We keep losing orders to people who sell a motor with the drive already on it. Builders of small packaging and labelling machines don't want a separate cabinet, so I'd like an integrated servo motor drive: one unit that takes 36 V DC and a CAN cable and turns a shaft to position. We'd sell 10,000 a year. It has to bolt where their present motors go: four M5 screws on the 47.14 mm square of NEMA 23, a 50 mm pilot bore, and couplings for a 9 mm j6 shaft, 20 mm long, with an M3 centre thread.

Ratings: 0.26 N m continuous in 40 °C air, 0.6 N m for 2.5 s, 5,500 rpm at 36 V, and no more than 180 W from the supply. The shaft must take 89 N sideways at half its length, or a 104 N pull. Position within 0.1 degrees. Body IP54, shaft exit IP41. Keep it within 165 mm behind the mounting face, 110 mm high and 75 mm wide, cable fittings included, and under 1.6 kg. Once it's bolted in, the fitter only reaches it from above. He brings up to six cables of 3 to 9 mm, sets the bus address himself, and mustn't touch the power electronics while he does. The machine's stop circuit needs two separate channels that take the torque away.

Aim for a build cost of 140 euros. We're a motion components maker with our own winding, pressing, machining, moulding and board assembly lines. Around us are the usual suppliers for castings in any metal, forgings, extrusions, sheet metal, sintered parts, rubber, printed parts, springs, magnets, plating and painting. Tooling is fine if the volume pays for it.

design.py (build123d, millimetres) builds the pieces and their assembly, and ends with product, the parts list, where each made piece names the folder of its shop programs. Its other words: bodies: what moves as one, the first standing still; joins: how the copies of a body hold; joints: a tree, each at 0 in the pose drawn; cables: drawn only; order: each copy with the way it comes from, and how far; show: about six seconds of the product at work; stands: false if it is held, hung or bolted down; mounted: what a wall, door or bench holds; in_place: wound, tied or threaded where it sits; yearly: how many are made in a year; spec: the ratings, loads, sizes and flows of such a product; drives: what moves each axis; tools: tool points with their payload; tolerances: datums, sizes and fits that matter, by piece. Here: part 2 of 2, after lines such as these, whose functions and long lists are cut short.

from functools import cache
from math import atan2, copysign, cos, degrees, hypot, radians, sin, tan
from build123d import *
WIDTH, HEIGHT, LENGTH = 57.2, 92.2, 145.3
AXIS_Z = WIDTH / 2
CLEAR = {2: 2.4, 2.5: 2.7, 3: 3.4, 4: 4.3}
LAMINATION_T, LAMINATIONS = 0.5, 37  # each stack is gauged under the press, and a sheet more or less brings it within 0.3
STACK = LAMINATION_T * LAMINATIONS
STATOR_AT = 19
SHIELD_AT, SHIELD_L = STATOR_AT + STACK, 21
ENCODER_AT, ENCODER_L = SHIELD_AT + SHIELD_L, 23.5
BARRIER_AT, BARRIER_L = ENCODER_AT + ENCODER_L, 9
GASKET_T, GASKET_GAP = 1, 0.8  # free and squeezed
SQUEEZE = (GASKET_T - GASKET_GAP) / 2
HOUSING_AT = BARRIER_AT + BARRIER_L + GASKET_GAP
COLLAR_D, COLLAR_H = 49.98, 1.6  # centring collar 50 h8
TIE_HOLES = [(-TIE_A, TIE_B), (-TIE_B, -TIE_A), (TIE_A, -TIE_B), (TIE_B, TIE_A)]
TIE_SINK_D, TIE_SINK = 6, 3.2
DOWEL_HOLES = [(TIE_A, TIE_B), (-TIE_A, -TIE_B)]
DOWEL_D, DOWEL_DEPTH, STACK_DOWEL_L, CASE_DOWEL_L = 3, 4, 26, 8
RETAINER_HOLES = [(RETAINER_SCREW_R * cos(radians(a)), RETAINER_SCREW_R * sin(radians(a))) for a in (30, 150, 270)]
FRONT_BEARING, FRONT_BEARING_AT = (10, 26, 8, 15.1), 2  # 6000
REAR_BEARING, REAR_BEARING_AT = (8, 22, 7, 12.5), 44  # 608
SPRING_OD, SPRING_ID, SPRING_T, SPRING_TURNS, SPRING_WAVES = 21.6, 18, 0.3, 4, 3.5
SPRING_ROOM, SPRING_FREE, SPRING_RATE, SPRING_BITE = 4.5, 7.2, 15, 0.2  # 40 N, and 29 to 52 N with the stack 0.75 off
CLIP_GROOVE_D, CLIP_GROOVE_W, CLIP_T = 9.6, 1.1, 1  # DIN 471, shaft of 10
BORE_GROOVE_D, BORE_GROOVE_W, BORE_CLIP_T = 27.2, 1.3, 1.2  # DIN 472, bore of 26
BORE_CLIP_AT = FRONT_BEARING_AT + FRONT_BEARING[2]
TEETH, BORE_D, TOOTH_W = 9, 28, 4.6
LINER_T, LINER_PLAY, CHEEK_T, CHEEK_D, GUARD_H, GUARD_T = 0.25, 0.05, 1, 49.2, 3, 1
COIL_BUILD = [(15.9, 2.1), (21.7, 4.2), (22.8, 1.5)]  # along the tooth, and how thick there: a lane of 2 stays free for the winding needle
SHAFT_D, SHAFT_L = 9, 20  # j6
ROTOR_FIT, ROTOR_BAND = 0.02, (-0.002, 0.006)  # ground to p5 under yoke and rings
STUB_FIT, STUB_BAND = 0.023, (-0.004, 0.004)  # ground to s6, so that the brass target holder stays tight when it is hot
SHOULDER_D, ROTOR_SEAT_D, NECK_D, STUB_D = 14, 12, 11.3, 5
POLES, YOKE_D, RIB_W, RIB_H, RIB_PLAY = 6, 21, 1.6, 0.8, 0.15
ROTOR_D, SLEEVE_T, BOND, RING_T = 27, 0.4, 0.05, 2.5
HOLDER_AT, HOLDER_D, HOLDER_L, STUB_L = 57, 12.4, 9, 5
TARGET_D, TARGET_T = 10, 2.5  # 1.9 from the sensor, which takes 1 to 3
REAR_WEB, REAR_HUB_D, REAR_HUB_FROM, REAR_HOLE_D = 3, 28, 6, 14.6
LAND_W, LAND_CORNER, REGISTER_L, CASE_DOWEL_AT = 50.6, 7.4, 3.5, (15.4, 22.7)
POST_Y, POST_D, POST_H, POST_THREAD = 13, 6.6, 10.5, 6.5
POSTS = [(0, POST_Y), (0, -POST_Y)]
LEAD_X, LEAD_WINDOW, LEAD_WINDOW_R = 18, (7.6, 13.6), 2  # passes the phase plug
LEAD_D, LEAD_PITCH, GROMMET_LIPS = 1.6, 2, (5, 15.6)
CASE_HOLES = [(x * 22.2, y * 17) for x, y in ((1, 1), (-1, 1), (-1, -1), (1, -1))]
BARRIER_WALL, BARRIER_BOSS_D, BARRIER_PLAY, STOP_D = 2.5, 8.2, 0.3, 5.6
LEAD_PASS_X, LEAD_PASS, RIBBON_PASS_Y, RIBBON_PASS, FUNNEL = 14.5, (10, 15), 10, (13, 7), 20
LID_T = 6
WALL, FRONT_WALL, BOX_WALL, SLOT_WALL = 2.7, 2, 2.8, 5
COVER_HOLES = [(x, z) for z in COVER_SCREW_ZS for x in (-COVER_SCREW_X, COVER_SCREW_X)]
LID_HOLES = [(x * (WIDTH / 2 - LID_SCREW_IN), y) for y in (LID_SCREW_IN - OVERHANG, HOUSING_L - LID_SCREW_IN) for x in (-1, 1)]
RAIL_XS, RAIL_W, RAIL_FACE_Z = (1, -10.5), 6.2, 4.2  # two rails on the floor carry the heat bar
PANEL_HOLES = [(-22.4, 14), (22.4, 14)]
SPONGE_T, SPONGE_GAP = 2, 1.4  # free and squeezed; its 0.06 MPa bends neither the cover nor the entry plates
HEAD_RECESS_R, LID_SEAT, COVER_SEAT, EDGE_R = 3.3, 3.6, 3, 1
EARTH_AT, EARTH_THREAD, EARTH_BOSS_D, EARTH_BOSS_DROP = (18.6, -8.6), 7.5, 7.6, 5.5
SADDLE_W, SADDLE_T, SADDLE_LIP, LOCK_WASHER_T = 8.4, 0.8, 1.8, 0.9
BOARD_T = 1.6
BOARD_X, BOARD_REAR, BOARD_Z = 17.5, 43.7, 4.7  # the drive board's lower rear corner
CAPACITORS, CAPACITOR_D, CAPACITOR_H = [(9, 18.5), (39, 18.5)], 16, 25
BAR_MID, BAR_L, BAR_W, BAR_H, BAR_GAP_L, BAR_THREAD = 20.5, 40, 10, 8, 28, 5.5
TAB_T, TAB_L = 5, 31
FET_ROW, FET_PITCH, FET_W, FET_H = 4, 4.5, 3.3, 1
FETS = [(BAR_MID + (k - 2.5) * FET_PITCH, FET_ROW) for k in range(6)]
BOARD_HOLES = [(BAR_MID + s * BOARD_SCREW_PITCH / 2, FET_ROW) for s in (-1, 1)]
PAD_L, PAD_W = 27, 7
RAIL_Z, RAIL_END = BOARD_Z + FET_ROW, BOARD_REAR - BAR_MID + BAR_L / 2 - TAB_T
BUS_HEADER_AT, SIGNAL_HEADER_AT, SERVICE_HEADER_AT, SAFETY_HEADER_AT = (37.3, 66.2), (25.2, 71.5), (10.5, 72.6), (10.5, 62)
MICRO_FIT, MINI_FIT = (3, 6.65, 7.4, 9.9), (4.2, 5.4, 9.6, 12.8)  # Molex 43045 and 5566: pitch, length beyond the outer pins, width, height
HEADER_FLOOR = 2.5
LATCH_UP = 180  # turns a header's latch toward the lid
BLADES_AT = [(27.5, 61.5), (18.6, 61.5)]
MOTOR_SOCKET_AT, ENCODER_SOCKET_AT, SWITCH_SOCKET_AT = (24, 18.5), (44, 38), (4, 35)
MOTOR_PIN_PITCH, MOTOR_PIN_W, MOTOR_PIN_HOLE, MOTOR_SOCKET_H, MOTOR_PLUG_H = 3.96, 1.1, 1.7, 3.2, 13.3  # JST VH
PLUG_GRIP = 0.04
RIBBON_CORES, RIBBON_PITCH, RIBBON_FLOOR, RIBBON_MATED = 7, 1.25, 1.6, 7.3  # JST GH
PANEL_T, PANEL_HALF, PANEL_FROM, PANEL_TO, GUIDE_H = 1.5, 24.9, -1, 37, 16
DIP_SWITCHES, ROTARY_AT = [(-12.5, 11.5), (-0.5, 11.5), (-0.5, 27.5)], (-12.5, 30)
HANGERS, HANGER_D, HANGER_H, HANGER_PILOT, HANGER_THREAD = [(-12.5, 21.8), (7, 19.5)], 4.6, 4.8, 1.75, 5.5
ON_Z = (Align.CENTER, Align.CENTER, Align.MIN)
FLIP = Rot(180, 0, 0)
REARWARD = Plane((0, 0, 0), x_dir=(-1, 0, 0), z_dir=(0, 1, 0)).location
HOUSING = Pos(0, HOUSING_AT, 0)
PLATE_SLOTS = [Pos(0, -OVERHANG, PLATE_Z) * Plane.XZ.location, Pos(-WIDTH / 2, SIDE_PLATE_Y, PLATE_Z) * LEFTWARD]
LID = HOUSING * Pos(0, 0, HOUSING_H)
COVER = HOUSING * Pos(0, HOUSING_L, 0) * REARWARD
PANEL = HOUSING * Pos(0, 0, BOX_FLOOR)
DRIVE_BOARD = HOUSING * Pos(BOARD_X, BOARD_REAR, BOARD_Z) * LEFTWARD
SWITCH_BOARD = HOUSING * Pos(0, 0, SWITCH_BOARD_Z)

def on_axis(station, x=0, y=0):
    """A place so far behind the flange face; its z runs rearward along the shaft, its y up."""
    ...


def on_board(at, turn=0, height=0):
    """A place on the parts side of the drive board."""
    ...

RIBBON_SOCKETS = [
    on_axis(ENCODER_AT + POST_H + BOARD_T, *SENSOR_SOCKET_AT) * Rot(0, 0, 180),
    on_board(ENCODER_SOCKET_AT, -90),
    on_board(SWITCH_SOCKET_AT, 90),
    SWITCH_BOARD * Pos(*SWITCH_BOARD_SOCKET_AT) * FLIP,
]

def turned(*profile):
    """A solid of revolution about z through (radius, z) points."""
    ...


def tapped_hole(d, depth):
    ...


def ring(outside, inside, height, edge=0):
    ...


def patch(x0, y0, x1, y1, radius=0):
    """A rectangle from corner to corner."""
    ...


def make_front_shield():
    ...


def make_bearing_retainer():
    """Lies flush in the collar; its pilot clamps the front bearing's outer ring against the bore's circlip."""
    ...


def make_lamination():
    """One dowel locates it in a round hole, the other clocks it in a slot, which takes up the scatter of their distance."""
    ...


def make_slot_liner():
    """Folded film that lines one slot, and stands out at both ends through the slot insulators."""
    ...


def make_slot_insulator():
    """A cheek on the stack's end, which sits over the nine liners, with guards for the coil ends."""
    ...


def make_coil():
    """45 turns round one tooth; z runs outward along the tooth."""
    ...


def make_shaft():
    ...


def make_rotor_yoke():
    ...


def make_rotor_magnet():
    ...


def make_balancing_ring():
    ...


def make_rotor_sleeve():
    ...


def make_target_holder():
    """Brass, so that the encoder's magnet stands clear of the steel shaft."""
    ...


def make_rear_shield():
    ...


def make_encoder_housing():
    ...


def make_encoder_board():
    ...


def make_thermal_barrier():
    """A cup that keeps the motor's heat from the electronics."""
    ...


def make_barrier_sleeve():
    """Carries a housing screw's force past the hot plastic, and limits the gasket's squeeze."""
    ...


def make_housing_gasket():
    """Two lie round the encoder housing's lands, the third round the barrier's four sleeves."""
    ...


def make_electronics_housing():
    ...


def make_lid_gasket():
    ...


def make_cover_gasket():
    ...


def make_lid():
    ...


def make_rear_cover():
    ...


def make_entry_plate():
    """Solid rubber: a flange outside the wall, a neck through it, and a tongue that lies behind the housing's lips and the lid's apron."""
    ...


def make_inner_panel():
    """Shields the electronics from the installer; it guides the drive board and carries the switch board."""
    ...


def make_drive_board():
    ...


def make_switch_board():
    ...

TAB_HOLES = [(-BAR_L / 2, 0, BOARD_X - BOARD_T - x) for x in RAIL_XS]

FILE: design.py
def make_heat_bar():
    """Carries the drive board. Its pad lies on the copper lands that vias join to the transistors' drains,
    and its tab, screwed to the housing's rails from behind, passes their heat on."""
    with BuildPart() as part:
        Box(BAR_L, BAR_H, BAR_W, align=ON_Z)
        with Locations(((TAB_T - BAR_L) / 2, 0)):
            Box(TAB_T, BAR_H, TAB_L, align=ON_Z)
        Box(BAR_GAP_L, BAR_H, GASKET_GAP, align=ON_Z, mode=Mode.SUBTRACT)
        with Locations(*[Pos(u - BAR_MID, 0) * FLIP for u, _ in BOARD_HOLES]):
            add(tapped_hole(2.5, BAR_THREAD), mode=Mode.SUBTRACT)
        with Locations(*[Pos(at) * Rot(0, -90, 0) for at in TAB_HOLES]):
            CounterSinkHole(CLEAR[3] / 2, sunk_head(3) / 2, counter_sink_angle=90)
    return part.part


def make_thermal_pad():
    with BuildPart() as part:
        with BuildSketch():
            RectangleRounded(PAD_L, PAD_W, 0.5)
        extrude(amount=GASKET_T)
    return part.part


# ================================================================ bought parts
def sunk_head(d):
    return 2.24 * d  # ISO 10642


def shank(d, length):
    return (0, -length), (0.38 * d, -length), (d / 2, 0.12 * d - length)


def make_cap_screw(d, length, head=5.5, key=2.5):
    with BuildPart() as part:
        add(turned(*shank(d, length), (d / 2, 0), (head / 2, 0), (head / 2, 0.9 * d), (head / 2 - 0.25, d), (0, d)))
        with BuildSketch(Plane.XY.offset(d)):
            RegularPolygon(key / 2, 6, major_radius=False)
        extrude(amount=-0.55 * d, mode=Mode.SUBTRACT)
    return part.part


def make_sunk_screw(d, length, key):
    with BuildPart() as part:
        add(turned(*shank(d, length), (d / 2, (d - sunk_head(d)) / 2), (sunk_head(d) / 2, 0), (0, 0)))
        with BuildSketch():
            RegularPolygon(key / 2, 6, major_radius=False)
        extrude(amount=-0.44 * d, mode=Mode.SUBTRACT)
    return part.part


def make_pan_screw(d, length):
    head, high = {2.2: (4.2, 1.8), 2.5: (5, 2.1), 3: (5.6, 2.4), 4: (8, 3.1)}[d]
    with BuildPart() as recess:
        Box(head, 0.22 * d, 2 * high)
        Box(0.22 * d, head, 2 * high)
        add(turned((0, 0.4 * high), (0.17 * d, 0.4 * high), (0.52 * d, high), (0, high)), mode=Mode.INTERSECT)
    with BuildPart() as part:
        add(turned(*shank(d, length), (d / 2, 0), (head / 2, 0), (head / 2, high), (0, high)))
        fillet(part.edges().filter_by(GeomType.CIRCLE).sort_by(Axis.Z)[-1], 0.2 * head)
        add(recess.part, mode=Mode.SUBTRACT)
    return part.part


def make_round(d, length, edge):
    """A dowel, a disc magnet or a capacitor's can."""
    with BuildPart() as part:
        Cylinder(d / 2, length, align=ON_Z)
        chamfer(part.edges().filter_by(GeomType.CIRCLE), edge)
    return part.part


def ball_row(land, width, play):
    """Where the balls dip into the inner ring's groove."""
    return turned((land / 2 + 0.1, width / 2 - 1.8 + play), (land / 2 + 0.1, width / 2 + 1.8 - play), (land / 2 - 0.6 + play, width / 2 + 1.1), (land / 2 - 0.6 + play, width / 2 - 1.1))


def make_inner_ring(bore_d, outside, width, land):
    with BuildPart() as part:
        add(ring(land, bore_d, width))
        add(ball_row(land, width, 0), mode=Mode.SUBTRACT)
    return part.part


def make_outer_ring(bore_d, outside, width, land):
    """With its balls and shields."""
    with BuildPart() as part:
        add(ring(outside, land + 0.2, width, 0.3))
        add(ball_row(land, width, BOND))
    return part.part


def make_circlip():
    with BuildPart() as part:
        with BuildSketch():
            with Locations((0, -0.4)):
                Circle(CLIP_GROOVE_D / 2 + 1.4)
            add(patch(-3.2, 4, 3.2, 7.8, 1.2))
            Circle(CLIP_GROOVE_D / 2, mode=Mode.SUBTRACT)
            add(patch(-0.4, 0, 0.4, 9), mode=Mode.SUBTRACT)
            with Locations((-1.8, 6.4), (1.8, 6.4)):
                Circle(0.75, mode=Mode.SUBTRACT)
        extrude(amount=CLIP_T)
    return part.part


def make_bore_circlip():
    groove = BORE_GROOVE_D / 2
    with BuildPart() as part:
        with BuildSketch():
            Circle(groove)
            with Locations((0, 0.6)):
                Circle(groove - 2.2, mode=Mode.SUBTRACT)
            add(patch(-5.8, 8.6, 5.8, 12.2, 1.6))
            add(patch(-1.8, 0, 1.8, groove), mode=Mode.SUBTRACT)
            with Locations((-3.8, 10.6), (3.8, 10.6)):
                Circle(1, mode=Mode.SUBTRACT)
        extrude(amount=BORE_CLIP_T)
    return part.part


def make_wave_spring():
    """A waved flat wire, coiled crest to crest, with square ends."""
    height, steps = SPRING_ROOM + 2 * SPRING_BITE - SPRING_T, 56 * SPRING_TURNS
    pitch = height / (SPRING_TURNS - 1)

    def wire_at(d, turns):
        trough, crest = min(max(pitch * (turns - 1), 0), height), min(max(pitch * turns - SPRING_T - BOND, 0), height)
        share = (1 + cos(radians(360 * SPRING_WAVES * turns))) / 2
        return d / 2 * cos(radians(360 * turns)), d / 2 * sin(radians(360 * turns)), trough + (crest - trough) * share

    rims = [Edge.make_spline([wire_at(d, SPRING_TURNS * k / steps) for k in range(steps + 1)], parameters=list(range(steps + 1))) for d in (SPRING_ID, SPRING_OD)]
    with BuildPart() as part:
        add(Solid.extrude(Face.make_surface_from_curves(*rims), (0, 0, SPRING_T)))
    return part.part


def make_grommet():
    """Slit at one side: it is laid round the three leads after their plug has passed the window."""
    with BuildPart() as part:
        with BuildSketch():
            RectangleRounded(*LEAD_WINDOW, LEAD_WINDOW_R)
        extrude(amount=REAR_WEB)
        with BuildSketch(Plane.XY.offset(-1), Plane.XY.offset(REAR_WEB)):
            RectangleRounded(*GROMMET_LIPS, LEAD_WINDOW_R)
        extrude(amount=1)
        with BuildSketch(Plane.XY.offset(-1)):
            SlotCenterToCenter(2 * LEAD_PITCH, LEAD_D + 0.2, rotation=90)
            add(patch(0, -0.1, LEAD_WINDOW[0], 0.1))
        extrude(amount=REAR_WEB + 2, mode=Mode.SUBTRACT)
    return part.part


def make_earth_saddle():
    with BuildPart() as part:
        Box(SADDLE_W, SADDLE_W + 2 * SADDLE_T, SADDLE_T + SADDLE_LIP, align=ON_Z)
        fillet(part.edges().filter_by(Axis.X).group_by(Axis.Z)[0], SADDLE_T)
        with Locations((0, 0, SADDLE_T)):
            Box(SADDLE_W, SADDLE_W, SADDLE_LIP, align=ON_Z, mode=Mode.SUBTRACT)
        Hole(CLEAR[4] / 2)
    return part.part


def make_transistor():
    with BuildPart() as part:
        Box(FET_W, FET_W, FET_H, align=ON_Z)
    return part.part


def make_header(columns, pitch, ends, width, height):
    """Two rows of shrouded pins, with a ramp for the plug's latch."""
    with BuildPart() as part:
        Box((columns - 1) * pitch + ends, width, height, align=ON_Z)
        with Locations((0, 0, HEADER_FLOOR)), GridLocations(pitch, pitch, columns, 2):
            Box(pitch - 0.5, pitch - 0.5, height, align=ON_Z, mode=Mode.SUBTRACT)
            Box(pitch / 4, pitch / 4, height - 4, align=ON_Z)
        with BuildSketch(Plane.YZ):
            Polygon((-width / 2, height - 0.5), (-width / 2 - 1.4, height - 3), (-width / 2, height - 3), align=None)
        extrude(amount=pitch / 3, both=True)
    return part.part


def make_supply_blade():
    """A tab of 6.3 x 0.8 to DIN 46244."""
    with BuildPart() as part:
        with BuildSketch(Plane.XZ) as tab:
            Rectangle(6.3, 11, align=(Align.CENTER, Align.MIN))
            chamfer(tab.vertices().group_by(Axis.Y)[-1], 0.9)
            with Locations((0, 6.5)):
                Circle(0.85, mode=Mode.SUBTRACT)
        extrude(amount=0.4, both=True)
    return part.part


def make_jumper():
    """A plug with one link for each safety input. It fills the safety header, so the stop circuit's plug can't go in beside it."""
    pitch, _, width, height = MICRO_FIT
    back = height + 7
    with BuildPart() as part:
        with Locations((0, 0, height)):
            Box(6.85, 8.3, back - height, align=ON_Z)
        with Locations((0, 0, HEADER_FLOOR)), GridLocations(pitch, pitch, 2, 2):
            Box(pitch - 0.6, pitch - 0.6, height - HEADER_FLOOR, align=ON_Z)
            Box(pitch / 4 - PLUG_GRIP, pitch / 4 - PLUG_GRIP, height - 3.5, align=ON_Z, mode=Mode.SUBTRACT)
        # the latch, and the two links
        with BuildSketch(Plane.YZ):
            ramp, outside = -width / 2 - 1.5, -width / 2 - 2.6
            Polygon((-width / 2, height + 3), (-width / 2, height + 4.5), (ramp, height + 4.5), (ramp, back), (outside, back), (outside, height - 4.4),
                    (ramp, height - 4.4), (-width / 2 - 0.7, height - 3.5), (-width / 2 - 0.7, height - 3.1), (ramp, height - 3.1), (ramp, height + 3), align=None)
        extrude(amount=1.7, both=True)
        with Locations(*[Pos(side * pitch / 2, 0, back) * Rot(0, 90, 0) for side in (-1, 1)]):
            Torus(pitch / 2, 0.65)
    return part.part


def make_motor_socket():
    with BuildPart() as part:
        extrude(patch(-5.9, -4.8, 5.9, 3.7), amount=MOTOR_SOCKET_H)
        extrude(patch(-4.7, 2.5, 4.7, 3.7), amount=9.4)
        with GridLocations(MOTOR_PIN_PITCH, 0, 3, 1):
            Box(MOTOR_PIN_W, MOTOR_PIN_W, 10.9, align=ON_Z)
    return part.part


def make_motor_plug():
    with BuildPart() as part:
        extrude(patch(-5.9, -4.2, 5.9, 2.5, 0.5), amount=MOTOR_PLUG_H)
        with GridLocations(MOTOR_PIN_PITCH, 0, 3, 1):
            Box(MOTOR_PIN_W - PLUG_GRIP, MOTOR_PIN_W - PLUG_GRIP, 8.5, align=ON_Z, mode=Mode.SUBTRACT)
    return part.part


def ribbon_plug_outline(grip=0):
    """Keyed by its latch."""
    with BuildSketch() as sketch:
        Rectangle((RIBBON_CORES + 1) * RIBBON_PITCH + grip, 2.6 + grip)
        add(patch(-2, 0, 2, 2.1))
    return sketch.sketch


def make_ribbon_socket():
    with BuildPart() as part:
        extrude(patch(-6, -1.8, 6, 2.5), amount=4.2)
        with BuildSketch(Plane.XY.offset(RIBBON_FLOOR)):
            add(ribbon_plug_outline())
        extrude(amount=RIBBON_MATED, mode=Mode.SUBTRACT)
    return part.part


def make_ribbon_plug():
    with BuildPart() as part:
        extrude(ribbon_plug_outline(PLUG_GRIP), amount=RIBBON_MATED - RIBBON_FLOOR)
    return part.part


def make_dip_switch():
    with BuildPart() as part:
        Box(6.7, 11.7, 3, align=ON_Z)
        with Locations((0, 0, 2.4)), GridLocations(0, 2.54, 1, 4):
            Box(3.6, 1.4, 1, align=ON_Z, mode=Mode.SUBTRACT)
        with Locations((-1, 0, 2.4)), GridLocations(0, 2.54, 1, 4):
            Box(1.2, 1.2, 1.4, align=ON_Z)
    return part.part


def make_rotary_switch():
    with BuildPart() as part:
        Box(7.3, 7.1, 2.5, align=ON_Z)
        Cylinder(2, 3.4, align=ON_Z)
        with Locations((0, 0, 2.6)):
            Box(3, 0.7, 1, align=ON_Z, mode=Mode.SUBTRACT)
    return part.part


# ================================================================ assembly
if __name__ == "__main__":
    lamination, insulator, coil, magnet = make_lamination(), make_slot_insulator(), make_coil(), make_rotor_magnet()
    balancing_ring, entry_plate, liner = make_balancing_ring(), make_entry_plate(), make_slot_liner()
    stack_dowel, capacitor = make_round(DOWEL_D, STACK_DOWEL_L, 0.3), make_round(CAPACITOR_D, CAPACITOR_H, 0.6)
    transistor, blade, dip_switch = make_transistor(), make_supply_blade(), make_dip_switch()
    ribbon_socket, ribbon_plug = make_ribbon_socket(), make_ribbon_plug()
    barrier_sleeve, housing_gasket = make_barrier_sleeve(), make_housing_gasket()
    long_screw, retainer_screw, bar_screw = make_cap_screw(3, 40), make_sunk_screw(2, 6, 1.3), make_sunk_screw(3, 12, 2)
    cover_screw, board_screw, tapping_screw = make_pan_screw(3, 10), make_pan_screw(2.5, 6), make_pan_screw(2.2, 6.5)
    earth = LID * Pos(*EARTH_AT, LID_T)

    assembly = Compound(children=[
        on_axis(0) * make_front_shield(),  # Front shield-1
        on_axis(-COLLAR_H) * make_bearing_retainer(),  # Bearing retainer-1
        *[on_axis(-COLLAR_H, *at) * FLIP * retainer_screw for at in RETAINER_HOLES],  # Retainer screw
        on_axis(FRONT_BEARING_AT) * make_outer_ring(*FRONT_BEARING),  # Front bearing outer-1
        on_axis(FRONT_BEARING_AT) * make_inner_ring(*FRONT_BEARING),  # Front bearing inner-1
        on_axis(FRONT_BEARING_AT - CLIP_T) * make_circlip(),  # Circlip-1
        on_axis(BORE_CLIP_AT) * make_bore_circlip(),  # Bore circlip-1
        on_axis(0) * make_shaft(),  # Shaft-1
        on_axis(STATOR_AT) * make_rotor_yoke(),  # Rotor yoke-1
        *[on_axis(STATOR_AT) * Rot(0, 0, (k + 0.5) * 360 / POLES) * magnet for k in range(POLES)],  # Rotor magnet
        *[on_axis(station) * FLIP * balancing_ring for station in (STATOR_AT, SHIELD_AT + RING_T)],  # Balancing ring
        on_axis(STATOR_AT - RING_T) * make_rotor_sleeve(),  # Rotor sleeve-1
        *[on_axis(STATOR_AT + k * LAMINATION_T) * lamination for k in range(LAMINATIONS)],  # Stator lamination
        *[on_axis(SHIELD_AT + DOWEL_DEPTH - STACK_DOWEL_L, *at) * stack_dowel for at in DOWEL_HOLES],  # Stack dowel
        *[on_axis(STATOR_AT - CHEEK_T) * Rot(0, 0, (k + 0.5) * 360 / TEETH) * liner for k in range(TEETH)],  # Slot liner
        *[place * insulator for place in (on_axis(STATOR_AT) * FLIP, on_axis(SHIELD_AT))],  # Slot insulator
        *[on_axis(STATOR_AT + STACK / 2) * Rot(0, 0, k * 360 / TEETH) * Rot(0, 90, 0) * coil for k in range(TEETH)],  # Stator coil
        on_axis(REAR_BEARING_AT) * make_outer_ring(*REAR_BEARING),  # Rear bearing outer-1
        on_axis(REAR_BEARING_AT) * make_inner_ring(*REAR_BEARING),  # Rear bearing inner-1
        on_axis(REAR_BEARING_AT + REAR_BEARING[2] - SPRING_BITE) * make_wave_spring(),  # Wave spring-1
        on_axis(SHIELD_AT) * make_rear_shield(),  # Rear shield-1
        on_axis(ENCODER_AT - REAR_WEB, LEAD_X) * make_grommet(),  # Grommet-1
        *[on_axis(TIE_SINK, *at) * FLIP * long_screw for at in TIE_HOLES],  # Tie screw
        on_axis(HOLDER_AT) * make_target_holder(),  # Target holder-1
        on_axis(HOLDER_AT + HOLDER_L - TARGET_T) * make_round(TARGET_D, TARGET_T, 0.15),  # Encoder magnet-1
        on_axis(ENCODER_AT + POST_H) * make_encoder_board(),  # Encoder board-1
        *[on_axis(ENCODER_AT + POST_H + BOARD_T, *at) * board_screw for at in POSTS],  # Post screw
        on_axis(ENCODER_AT - DOWEL_DEPTH, *CASE_DOWEL_AT) * make_round(DOWEL_D, CASE_DOWEL_L, 0.3),  # Case dowel-1
        on_axis(ENCODER_AT) * make_encoder_housing(),  # Encoder housing-1
        on_axis(BARRIER_AT) * make_thermal_barrier(),  # Thermal barrier-1
        *[on_axis(BARRIER_AT, *at) * barrier_sleeve for at in CASE_HOLES],  # Barrier sleeve
        *[on_axis(station - SQUEEZE) * housing_gasket for station in (ENCODER_AT, BARRIER_AT - GASKET_GAP, BARRIER_AT + BARRIER_L)],  # Housing gasket
        HOUSING * make_electronics_housing(),  # Electronics housing-1
        *[on_axis(HOUSING_AT + FRONT_WALL, *at) * long_screw for at in CASE_HOLES],  # Housing screw
        PANEL * make_inner_panel(),  # Inner panel-1
        *[PANEL * Pos(*at, PANEL_T) * board_screw for at in PANEL_HOLES],  # Panel screw
        SWITCH_BOARD * make_switch_board(),  # Switch board-1
        *[SWITCH_BOARD * Pos(*at) * FLIP * tapping_screw for at in HANGERS],  # Tapping screw
        *[SWITCH_BOARD * Pos(*at, BOARD_T) * dip_switch for at in DIP_SWITCHES],  # DIP switch
        SWITCH_BOARD * Pos(*ROTARY_AT, BOARD_T) * make_rotary_switch(),  # Rotary switch-1
        DRIVE_BOARD * make_drive_board(),  # Drive board-1
        *[on_board(at) * capacitor for at in CAPACITORS],  # Bus capacitor
        *[DRIVE_BOARD * Pos(*at) * FLIP * transistor for at in FETS],  # Power transistor
        on_board((BAR_MID, FET_ROW), 0, GASKET_GAP - GASKET_T) * make_thermal_pad(),  # Thermal pad-1
        on_board((BAR_MID, FET_ROW)) * make_heat_bar(),  # Heat bar-1
        *[DRIVE_BOARD * Pos(*at) * FLIP * board_screw for at in BOARD_HOLES],  # Board screw
        *[HOUSING * Pos(x, RAIL_END + TAB_T, RAIL_Z) * REARWARD * bar_screw for x in RAIL_XS],  # Bar screw
        on_board(BUS_HEADER_AT, 90) * make_header(6, *MICRO_FIT),  # Bus header-1
        on_board(SIGNAL_HEADER_AT, LATCH_UP) * make_header(3, *MINI_FIT),  # Signal header-1
        on_board(SERVICE_HEADER_AT, LATCH_UP) * make_header(3, *MICRO_FIT),  # Service header-1
        on_board(SAFETY_HEADER_AT, -90) * make_header(2, *MICRO_FIT),  # Safety header-1
        on_board(SAFETY_HEADER_AT, -90) * make_jumper(),  # Safety jumper-1
        *[on_board(at, turn) * blade for at, turn in zip(BLADES_AT, (0, 90))],  # Supply terminal
        on_board(MOTOR_SOCKET_AT) * make_motor_socket(),  # Phase socket-1
        on_board(MOTOR_SOCKET_AT, 0, MOTOR_SOCKET_H) * make_motor_plug(),  # Phase plug-1
        *[place * ribbon_socket for place in RIBBON_SOCKETS],  # Ribbon socket
        *[place * Pos(0, 0, RIBBON_FLOOR) * ribbon_plug for place in RIBBON_SOCKETS],  # Ribbon plug
        COVER * Pos(0, 0, SPONGE_GAP - SPONGE_T) * make_cover_gasket(),  # Cover gasket-1
        COVER * make_rear_cover(),  # Rear cover-1
        *[COVER * Pos(*at, COVER_SEAT) * cover_screw for at in COVER_HOLES],  # Cover screw
        *[HOUSING * slot * entry_plate for slot in PLATE_SLOTS],  # Entry plate
        LID * Pos(0, 0, SPONGE_GAP - SPONGE_T) * make_lid_gasket(),  # Lid gasket-1
        LID * make_lid(),  # Lid-1
        *[LID * Pos(*at, LID_SEAT) * cover_screw for at in LID_HOLES],  # Lid screw
        earth * make_earth_saddle(),  # Earth saddle-1
        earth * Pos(0, 0, SADDLE_T) * ring(7.6, 4.1, LOCK_WASHER_T),  # Earth washer-1
        earth * Pos(0, 0, SADDLE_T + LOCK_WASHER_T) * make_pan_screw(4, 8),  # Earth screw-1
    ])


# ================================================================ wiring
# both leads hang clear of the drive board as it slides in, and have only the slack that plugging them then takes
LEAD_BOW_X, LEAD_BOW_Y = -18, 10
RIBBON_LOOP = [HOUSING * Pos(x, y, BOARD_Z + ENCODER_SOCKET_AT[1]) * Rot(0, 0, heading) * Rot(0, 90, 0)
               for x, y, heading in ((-8, 11, 90), (-3.5, 15.5, 0), (1, 11, -90), (1, 5, -90))]


def waypoint(place, way=(0, 0, 1)):
    """A cable passes this place's origin along its local direction way."""
    return ["stator", list(place.position), list((place * Pos(*way)).position - place.position)]


def over_tooth(tooth, radius, behind):
    """A place behind the stack, over a tooth or between two."""
    return on_axis(SHIELD_AT + behind) * Rot(0, 0, tooth * 360 / TEETH) * Pos(radius, 0)


def coil_end(tooth, radius):
    (inner, thin), (outer, thick), _ = COIL_BUILD
    return over_tooth(tooth, radius, CHEEK_T + thin + (thick - thin) * (radius - inner) / (outer - inner))


def coil_link(tooth, span, radius, behind):
    """The winding wire from one coil to the next."""
    arc = [waypoint(over_tooth(tooth + k + 0.5, radius, behind), (0, 1, 0)) for k in range(span)]
    return {"d": 0.6, "finish": "copper", "through": [waypoint(coil_end(tooth + 0.1, radius), (0, 1, 1)), *arc, waypoint(coil_end(tooth + span - 0.1, radius), (0, 1, -1))]}


def phase_lead(k, colour):
    """From a corner of the delta, where it is tied and varnished, through grommet and barrier to pin k (-1, 0, 1) of the plug."""
    plug = on_board(MOTOR_SOCKET_AT, 0, MOTOR_SOCKET_H + MOTOR_PLUG_H) * Pos(-k * MOTOR_PIN_PITCH, 0)
    stations = [(ENCODER_AT - REAR_WEB - 1, LEAD_X), (ENCODER_AT + 2, LEAD_X), (BARRIER_AT - 1, LEAD_PASS_X), (HOUSING_AT, LEAD_PASS_X),
                (HOUSING_AT + LEAD_BOW_Y, -LEAD_BOW_X)]
    return {"d": LEAD_D, "finish": f"{colour} plastic",
            "through": [waypoint(coil_end(0.85 * k, COIL_BUILD[1][0] - 0.8), (0, -k, 1)), *[waypoint(on_axis(*s, k * LEAD_PITCH)) for s in stations],
                        waypoint(plug * Pos(0, 0, 6), (0, 0, -1)), waypoint(plug, (0, 0, -1))]}


def ribbon(start, end, *between):
    """Seven cores side by side, pin to pin from plug to plug."""
    first, last = (RIBBON_SOCKETS[k] * Pos(0, 0, RIBBON_MATED) for k in (start, end))
    pins = [Pos((k - (RIBBON_CORES - 1) / 2) * RIBBON_PITCH, 0) for k in range(RIBBON_CORES)]
    return [{"d": 0.8, "finish": "grey plastic", "through": [*[waypoint(place * core) for place in (first, *between)], waypoint(last * core, (0, 0, -1))]} for core in pins]


# ================================================================ product
def copies(name, count):
    return [f"{name}-{k + 1}" for k in range(count)]


def made(folder, material, finish):
    return {"folder": folder, "material": material, "finish": finish}


def unit(name, material, finish, grams, **more):
    return {"bought": name, "material": material, "finish": finish, "grams": grams, **more}


def put(names, way, travel):
    return {"put": [names] if isinstance(names, str) else names, "from": way, "travel": travel}


FRONT, REAR, ABOVE, BELOW, LEFT, RIGHT = [0, -1, 0], [0, 1, 0], [0, 0, 1], [0, 0, -1], [-1, 0, 0], [1, 0, 0]
BLACK, SILVER = "#1d1d22 paint", "zinc"
STACK_COPIES, COIL_COPIES, MAGNET_COPIES = copies("Stator lamination", LAMINATIONS), copies("Stator coil", TEETH), copies("Rotor magnet", POLES)
LINER_COPIES, FET_COPIES = copies("Slot liner", TEETH), copies("Power transistor", 6)
ON_DRIVE_BOARD = [*copies("Bus capacitor", 2), *copies("Supply terminal", 2), "Bus header-1", "Signal header-1",
                  "Service header-1", "Safety header-1", "Phase socket-1", "Ribbon socket-2", "Ribbon socket-3"]
ON_SWITCH_BOARD = [*copies("DIP switch", 3), "Rotary switch-1"]

product = {
    "name": "Integrated servo drive, 57 mm flange",
    "yearly": 10000,
    "pieces": {
        "Front shield": made("front_shield", "aluminium A380", BLACK),
        "Bearing retainer": made("bearing_retainer", "free-cutting steel 11SMnPb30", "blackened steel"),
        "Shaft": made("shaft", "steel C45", "steel"),
        "Rotor yoke": made("rotor_yoke", "sintered steel", "steel"),
        "Balancing ring": made("balancing_ring", "brass C360", "brass"),
        "Rotor sleeve": made("rotor_sleeve", "stainless steel 304", "stainless steel"),
        # 0.5 thick over its insulating coat and bond; only the stack's outside is black
        "Stator lamination": made("stator_lamination", "electrical steel M400-50A", BLACK),
        "Slot liner": made("slot_liner", "PET", "#f1ede0 plastic"),
        "Slot insulator": made("slot_insulator", "PA6-GF30 V0", "#e6dfc8 plastic"),
        "Rear shield": made("rear_shield", "aluminium A380", BLACK),
        "Target holder": made("target_holder", "brass C360", "brass"),
        "Encoder board": made("encoder_board", "FR4", "green plastic"),
        "Encoder housing": made("encoder_housing", "aluminium A380", BLACK),
        "Thermal barrier": made("thermal_barrier", "PBT-GF30 V0", "#35373d plastic"),
        "Barrier sleeve": made("barrier_sleeve", "stainless steel 304", "stainless steel"),
        "Housing gasket": made("housing_gasket", "silicone", "black rubber"),
        "Electronics housing": made("electronics_housing", "zinc", SILVER),
        "Inner panel": made("inner_panel", "PC-ABS V0", "grey plastic"),
        "Switch board": made("switch_board", "FR4", "green plastic"),
        "Drive board": made("drive_board", "FR4", "green plastic"),
        "Thermal pad": made("thermal_pad", "silicone", "grey rubber"),
        "Heat bar": made("heat_bar", "aluminium 6061-T6", "aluminium"),
        "Cover gasket": made("cover_gasket", "foam", "black rubber"),
        "Rear cover": made("rear_cover", "zinc", SILVER),
        "Entry plate": made("entry_plate", "rubber NBR", "black rubber"),

        "Lid gasket": made("lid_gasket", "foam", "black rubber"),
        "Lid": made("lid", "zinc", SILVER),
        # both bearings are shielded and have high-temperature grease
        "Front bearing outer": {"bought": "BEARING 6000"},
        "Front bearing inner": {"bought": "BEARING 6000"},
        "Rear bearing outer": {"bought": "BEARING 608"},
        "Rear bearing inner": {"bought": "BEARING 608"},
        # machine screws carry a dry locking patch, but for those of lid and earth; their standard names leave it out
        "Retainer screw": {"bought": "ISO10642 M2x6", "finish": "zinc steel"},
        "Tie screw": {"bought": "ISO4762 M3x40", "finish": "zinc steel"},
        "Housing screw": {"bought": "ISO4762 M3x40", "finish": "zinc steel"},
        "Post screw": {"bought": "ISO7045 M2.5x6"},
        "Panel screw": {"bought": "ISO7045 M2.5x6"},
        "Board screw": {"bought": "ISO7045 M2.5x6"},
        "Tapping screw": {"bought": "TAPPING 2.2x6.5"},
        "Bar screw": {"bought": "ISO10642 M3x12", "finish": "zinc steel"},
        "Cover screw": {"bought": "ISO7045 M3x10"},
        "Lid screw": {"bought": "ISO7045 M3x10"},
        "Earth screw": {"bought": "ISO7045 M4x8"},
        "Stack dowel": {"bought": "ISO2338 3x26"},
        "Case dowel": {"bought": "ISO2338 3x8"},
        "Encoder magnet": unit("disc magnet NdFeB N35SH, 10 x 2.5, magnetised across its diameter, 150 C", "neodymium", "nickel", 1.5),
        "Circlip": unit("circlip DIN 471 10 x 1", "spring steel", "blackened steel", 0.4, flexible=True),
        "Bore circlip": unit("circlip DIN 472 26 x 1.2", "spring steel", "blackened steel", 1.7, flexible=True),
        "Wave spring": unit(f"crest-to-crest wave spring {SPRING_OD} x {SPRING_ID} x {SPRING_T}, {SPRING_TURNS} turns, free height {SPRING_FREE}, {SPRING_RATE} N/mm",
                            "spring steel", "steel", 1, flexible=True),
        "Rotor magnet": unit("crowned arc magnet NdFeB N38SH, 18.5 x 2.5", "neodymium", "nickel", 3.3),
        "Stator coil": unit("enamelled copper wire 0.6, class F, 45 turns", "copper", "copper", 7.1),  # only the wire is bought; the maker winds it
        "Grommet": unit("slit oval grommet, silicone, for a slot of 13.6 x 7.6", "silicone", "black rubber", 0.5),
        "Earth saddle": unit("earth terminal saddle M4", "brass C260", "nickel", 0.7),
        "Earth washer": unit("lock washer DIN 127 M4", "spring steel", "zinc steel", 0.2),
        "Bus capacitor": unit("electrolytic capacitor 820 uF 63 V, 16 x 25", "aluminium", "#1f4f9a plastic", 8),
        "Power transistor": unit("MOSFET CSD19537Q3 100 V 50 A", "epoxy", "black plastic", 0.03),
        "Bus header": unit("header Micro-Fit 43045-1212, 5 A", "PA6", "black plastic", 2),
        "Signal header": unit("header Mini-Fit 5566-06A, 9 A", "PA6", "white plastic", 2),
        "Service header": unit("header Micro-Fit 43045-0612, 5 A", "PA6", "black plastic", 1),
        "Safety header": unit("header Micro-Fit 43045-0412, 5 A", "PA6", "black plastic", 0.8),
        "Safety jumper": unit("plug Micro-Fit 43025-0400 with two wire links, 5 A", "PA6", "black plastic", 0.9),
        "Supply terminal": unit("solder tab terminal 6.3 x 0.8, 20 A", "brass C260", "tin", 0.6),
        "Phase socket": unit("header JST B3P-VH, 10 A", "PA6", "white plastic", 1),
        "Phase plug": unit("plug JST VHR-3N with contacts, 10 A", "PA6", "white plastic", 1.5),
        "Ribbon socket": unit("socket JST BM07B-GHS, 1 A", "PA6", "white plastic", 0.2),
        "Ribbon plug": unit("plug JST GHR-07V with contacts, 1 A", "PA6", "white plastic", 0.2),
        "DIP switch": unit("DIP switch, 4 poles, 24 V 25 mA", "PA6", "red plastic", 0.5),
        "Rotary switch": unit("rotary code switch SH-7010, 5 V 100 mA", "PA6", "blue plastic", 0.3),
    },
    "bodies": {
        "stator": ["Front shield-1"],
        "rotor": ["Shaft-1", "Rotor yoke-1", *MAGNET_COPIES, *copies("Balancing ring", 2), "Rotor sleeve-1", "Front bearing inner-1",
                  "Rear bearing inner-1", "Circlip-1", "Target holder-1", "Encoder magnet-1"],
    },
    "joins": [
        *[[name, "Shaft-1", "press"] for name in ("Rotor yoke-1", *copies("Balancing ring", 2), "Target holder-1")],  # on ground seats
        *[[name, "Shaft-1", "press"] for name in ("Front bearing inner-1", "Rear bearing inner-1")],
        *[[name, "Rotor yoke-1", "glue"] for name in MAGNET_COPIES],
        *[["Rotor sleeve-1", name, "glue"] for name in (*MAGNET_COPIES, *copies("Balancing ring", 2))],
        ["Encoder magnet-1", "Target holder-1", "glue"],
        # bonding varnish holds the stack together, and dipping varnish the winding
        *[[a, b, "glue"] for a, b in zip(STACK_COPIES, STACK_COPIES[1:])],
        ["Slot insulator-1", STACK_COPIES[0], "glue"],
        ["Slot insulator-2", STACK_COPIES[-1], "glue"],
        *[[name, "Slot insulator-2", "glue"] for name in (*LINER_COPIES, *COIL_COPIES)],
        # m6 in H7 is only a light drive fit; blind holes keep the dowels in
        *[[name, "Rear shield-1", "press"] for name in (*copies("Stack dowel", 2), "Case dowel-1")],
        *[[name, "Drive board-1", "solder"] for name in (*FET_COPIES, *ON_DRIVE_BOARD)],
        *[[name, "Switch board-1", "solder"] for name in (*ON_SWITCH_BOARD, "Ribbon socket-4")],
        ["Ribbon socket-1", "Encoder board-1", "solder"],
        # plugs hold by their contacts and a latch, and come off by hand
        *[[plug, socket, "press"] for plug, socket in zip(copies("Ribbon plug", 4), copies("Ribbon socket", 4))],
        ["Phase plug-1", "Phase socket-1", "press"],
        ["Safety jumper-1", "Safety header-1", "snap"],
        # self-adhesive on that side
        ["Thermal pad-1", "Heat bar-1", "glue"],
        ["Lid gasket-1", "Lid-1", "glue"],
        ["Cover gasket-1", "Rear cover-1", "glue"],
    ],
    "tolerances": {"Shaft": {"features": [{"at": [(ROTOR_SEAT_D + ROTOR_FIT) / 2, 0, STATOR_AT + STACK / 2], "size": list(ROTOR_BAND)},
                                          {"at": [(STUB_D + STUB_FIT) / 2, 0, HOLDER_AT + STUB_L / 2], "size": list(STUB_BAND)}]}},
    "joints": [{"name": "shaft", "type": "hinge", "on": "stator", "moves": "rotor", "at": [0, FRONT_BEARING_AT + FRONT_BEARING[2] / 2, AXIS_Z], "axis": REAR}],
    "drives": [{"joint": "shaft", "by": ["Stator coil-1", "Rotor magnet-1"], "rated": 0.26, "peak": 0.6, "speed": 33000, "brake": False}],
    "tools": [{"on": "Shaft-1", "at": [0, -SHAFT_L / 2, AXIS_Z], "payload_kg": 9.1}],
    # Rails   VDC    18 to 40 V, 5 A, from the two supply terminals; fused outside with 10 A
    #         +12V   0.3 A, from VDC by U2; it reaches the gate drivers only through the safety switches, as VLOW by Q7 and VHIGH by Q8
    #         +3V3   0.3 A, from +12V by U3: processor, current amplifiers, transceivers, encoder and switch boards
    #         VIO    24 V, 0.4 A, from the signal header: the four outputs, each limited to 0.3 A by U11, which reports a short
    # Motor     half bridges Q1 to Q6 (drivers U4 to U6, shunts R1 and R2, read to 20 A), 4.6 A rms and 10.6 A for 2.5 s when hot, by three leads of 0.75 mm2 from the phase plug
    # Braking   above 46 V the processor stops feeding back and brakes in the winding. The clamp D1 (3 kW, from 47.8 V) holds 57 V at 10 A,
    #           under the capacitors' 63 V, and its limit of 69.4 V lies under the converter's 76 V and the bridges' 100 V. Large inertias take a braking unit on the supply.
    # Encoder   the processor's SPI, by the ribbon from plug 1 to plug 2; its seventh core brings the motor's thermistor
    # Switches  the processor's I2C and the CAN pair for its termination, by the ribbon from plug 4 to plug 3
    # Stop      the machine's stop button opens both inputs of the safety header: A cuts the drivers' own supply, B that of their high sides.
    #           The processor reads both inputs and both rails, and locks out if they disagree. The jumper must leave the header before the stop circuit can go in.
    # Limits    limit and home switches go to the signal header; a second thermistor lies beside the bridges. No brake and no fan.
    "cables": [
        *[phase_lead(k, colour) for k, colour in ((-1, "red"), (0, "yellow"), (1, "blue"))],
        # three coils in series make a phase; the end of each phase goes to the start of the next
        *[coil_link(first + step, 3, 18 + first, 6) for first in (-1, 0, 1) for step in (0, 3)],
        coil_link(5, 4, 20, 6), coil_link(6, 4, 21.5, 7.5), coil_link(7, 1, 20.7, 5.6),
        *ribbon(0, 1, on_axis(BARRIER_AT + BARRIER_WALL, 0, RIBBON_PASS_Y) * Rot(-30, 0, 180), *RIBBON_LOOP),
        *ribbon(3, 2),
    ],
    "order": [
        # the motor is built upright on its rear shield, so the wave spring lies in its seat; the phase plug drops through the window
        {"put": ["Rear shield-1"]},
        put(copies("Stack dowel", 2), FRONT, 10),
        put("Wave spring-1", FRONT, 20),
        {"group": "wound stator", "steps": [
            {"put": [STACK_COPIES[0]]},
            *[put(name, REAR, 5) for name in STACK_COPIES[1:]],
            put(LINER_COPIES, REAR, 25),
            put("Slot insulator-1", FRONT, 10),
            put("Slot insulator-2", REAR, 10),
            {"put": COIL_COPIES, "in_place": "wound"}]},
        put("@wound stator", FRONT, 30),
        {"group": "rotor", "steps": [
            {"put": ["Shaft-1"]},
            put("Balancing ring-1", REAR, 50),
            put("Rotor yoke-1", REAR, 50),
            put(MAGNET_COPIES, REAR, 50),
            put("Balancing ring-2", REAR, 30),
            put("Rotor sleeve-1", REAR, 50),
            put(["Rear bearing outer-1", "Rear bearing inner-1"], REAR, 20),
            # pressed while the shaft stands on the anvil, so no force passes a bearing; it later goes through the wave spring and the rear shield
            put("Target holder-1", REAR, 15)]},
        {"group": "front end", "steps": [
            {"put": ["Front shield-1"]},
            put("Bore circlip-1", REAR, 12),
            put(["Front bearing outer-1", "Front bearing inner-1"], FRONT, 15),
            put("@rotor", REAR, 45),
            put("Circlip-1", FRONT, 25),
            put("Bearing retainer-1", FRONT, 25),
            put(copies("Retainer screw", 3), FRONT, 25)]},
        put("@front end", FRONT, 55),
        put(copies("Tie screw", 4), FRONT, 65),
        put("Grommet-1", REAR, 18),
        put("Encoder magnet-1", REAR, 10),
        {"group": "encoder", "steps": [{"put": ["Encoder board-1"]}, put("Ribbon socket-1", REAR, 10)]},
        put("@encoder", REAR, 10),
        put(copies("Post screw", 2), REAR, 15),
        put("Ribbon plug-1", REAR, 10),
        put("Case dowel-1", REAR, 25),
        {"group": "encoder case", "steps": [{"put": ["Encoder housing-1"]}, put("Housing gasket-1", FRONT, 10), put("Housing gasket-2", REAR, 10)]},
        put("@encoder case", REAR, 25),
        put("Thermal barrier-1", REAR, 10),
        put(copies("Barrier sleeve", 4), REAR, 15),
        put("Housing gasket-3", REAR, 10),
        put("Electronics housing-1", REAR, 25),
        put(copies("Housing screw", 4), REAR, 85),
        {"group": "switches", "steps": [{"put": ["Switch board-1"]}, put(ON_SWITCH_BOARD, ABOVE, 10), put("Ribbon socket-4", BELOW, 10),
                                        put("Inner panel-1", ABOVE, 10), put(copies("Tapping screw", 2), BELOW, 15), put("Ribbon plug-4", BELOW, 10)]},
        {"put": ["@switches"], "from": ABOVE, "travel": 45},
        put(copies("Panel screw", 2), ABOVE, 35),
        {"group": "padded bar", "steps": [{"put": ["Heat bar-1"]}, put("Thermal pad-1", RIGHT, 10)]},
        {"group": "power stage", "steps": [{"put": ["Drive board-1"]}, put(FET_COPIES, RIGHT, 10), put(ON_DRIVE_BOARD, LEFT, 10),
                                           put("@padded bar", LEFT, 30), put(copies("Board screw", 2), RIGHT, 10)]},
        put("@power stage", REAR, 55),
        put(copies("Bar screw", 2), REAR, 20),
        # the leads are plugged through the open rear, once the board is fast
        {"put": ["Ribbon plug-2"], "path": [[-5, 0, 0], [0, 55, 0]]},
        {"put": ["Phase plug-1"], "path": [[-9, 0, 0], [0, 0, 14], [0, 35, 0]]},
        {"put": ["Ribbon plug-3"], "path": [[-5, 0, 0], [0, 15, 0]]},
        {"group": "cover", "steps": [{"put": ["Rear cover-1"]}, put("Cover gasket-1", FRONT, 15)]},
        put("@cover", REAR, 15),
        put(copies("Cover screw", 4), REAR, 20),
        {"put": ["Safety jumper-1"], "path": [[-11.5, 0, 0], [0, -6, 0], [0, 0, 30]]},
        put(copies("Entry plate", 2), ABOVE, 32),
        {"group": "lid", "steps": [{"put": ["Lid-1"]}, put("Lid gasket-1", BELOW, 10)]},
        put("@lid", ABOVE, 12),
        put(copies("Lid screw", 4), ABOVE, 15),
        put("Earth saddle-1", ABOVE, 10),
        put("Earth washer-1", ABOVE, 10),
        put("Earth screw-1", ABOVE, 15),
    ],
    "show": [{"move": {"shaft": 180}, "seconds": 1}, *[{"move": {"shaft": 180 + 60 * k}, "seconds": 0.5} for k in (1, 2, 3)],
             {"move": {"shaft": 1440}, "seconds": 2, "steady": True}, {"move": {"shaft": 0}, "seconds": 1.5}],
    "stands": False,
    "mounted": ["Front shield-1"],
    "spec": {
        "size": [None, LENGTH + SHAFT_L, None], "grams": 1400, "volts": 36, "watts": 180, "ip": 41,  # the body is IP54, and only the shaft's gap IP41
        "mates": [["Front shield-1", "holes 47.14"]],
        "loads": [{"on": "Shaft-1", "newtons": 89, "way": BELOW, "at": [0, -SHAFT_L / 2, AXIS_Z]},
                  {"on": "Shaft-1", "newtons": 104, "way": FRONT, "at": [0, -SHAFT_L, AXIS_Z]},
                  {"joint": "shaft", "newton_metres": 0.6}],
    },
}
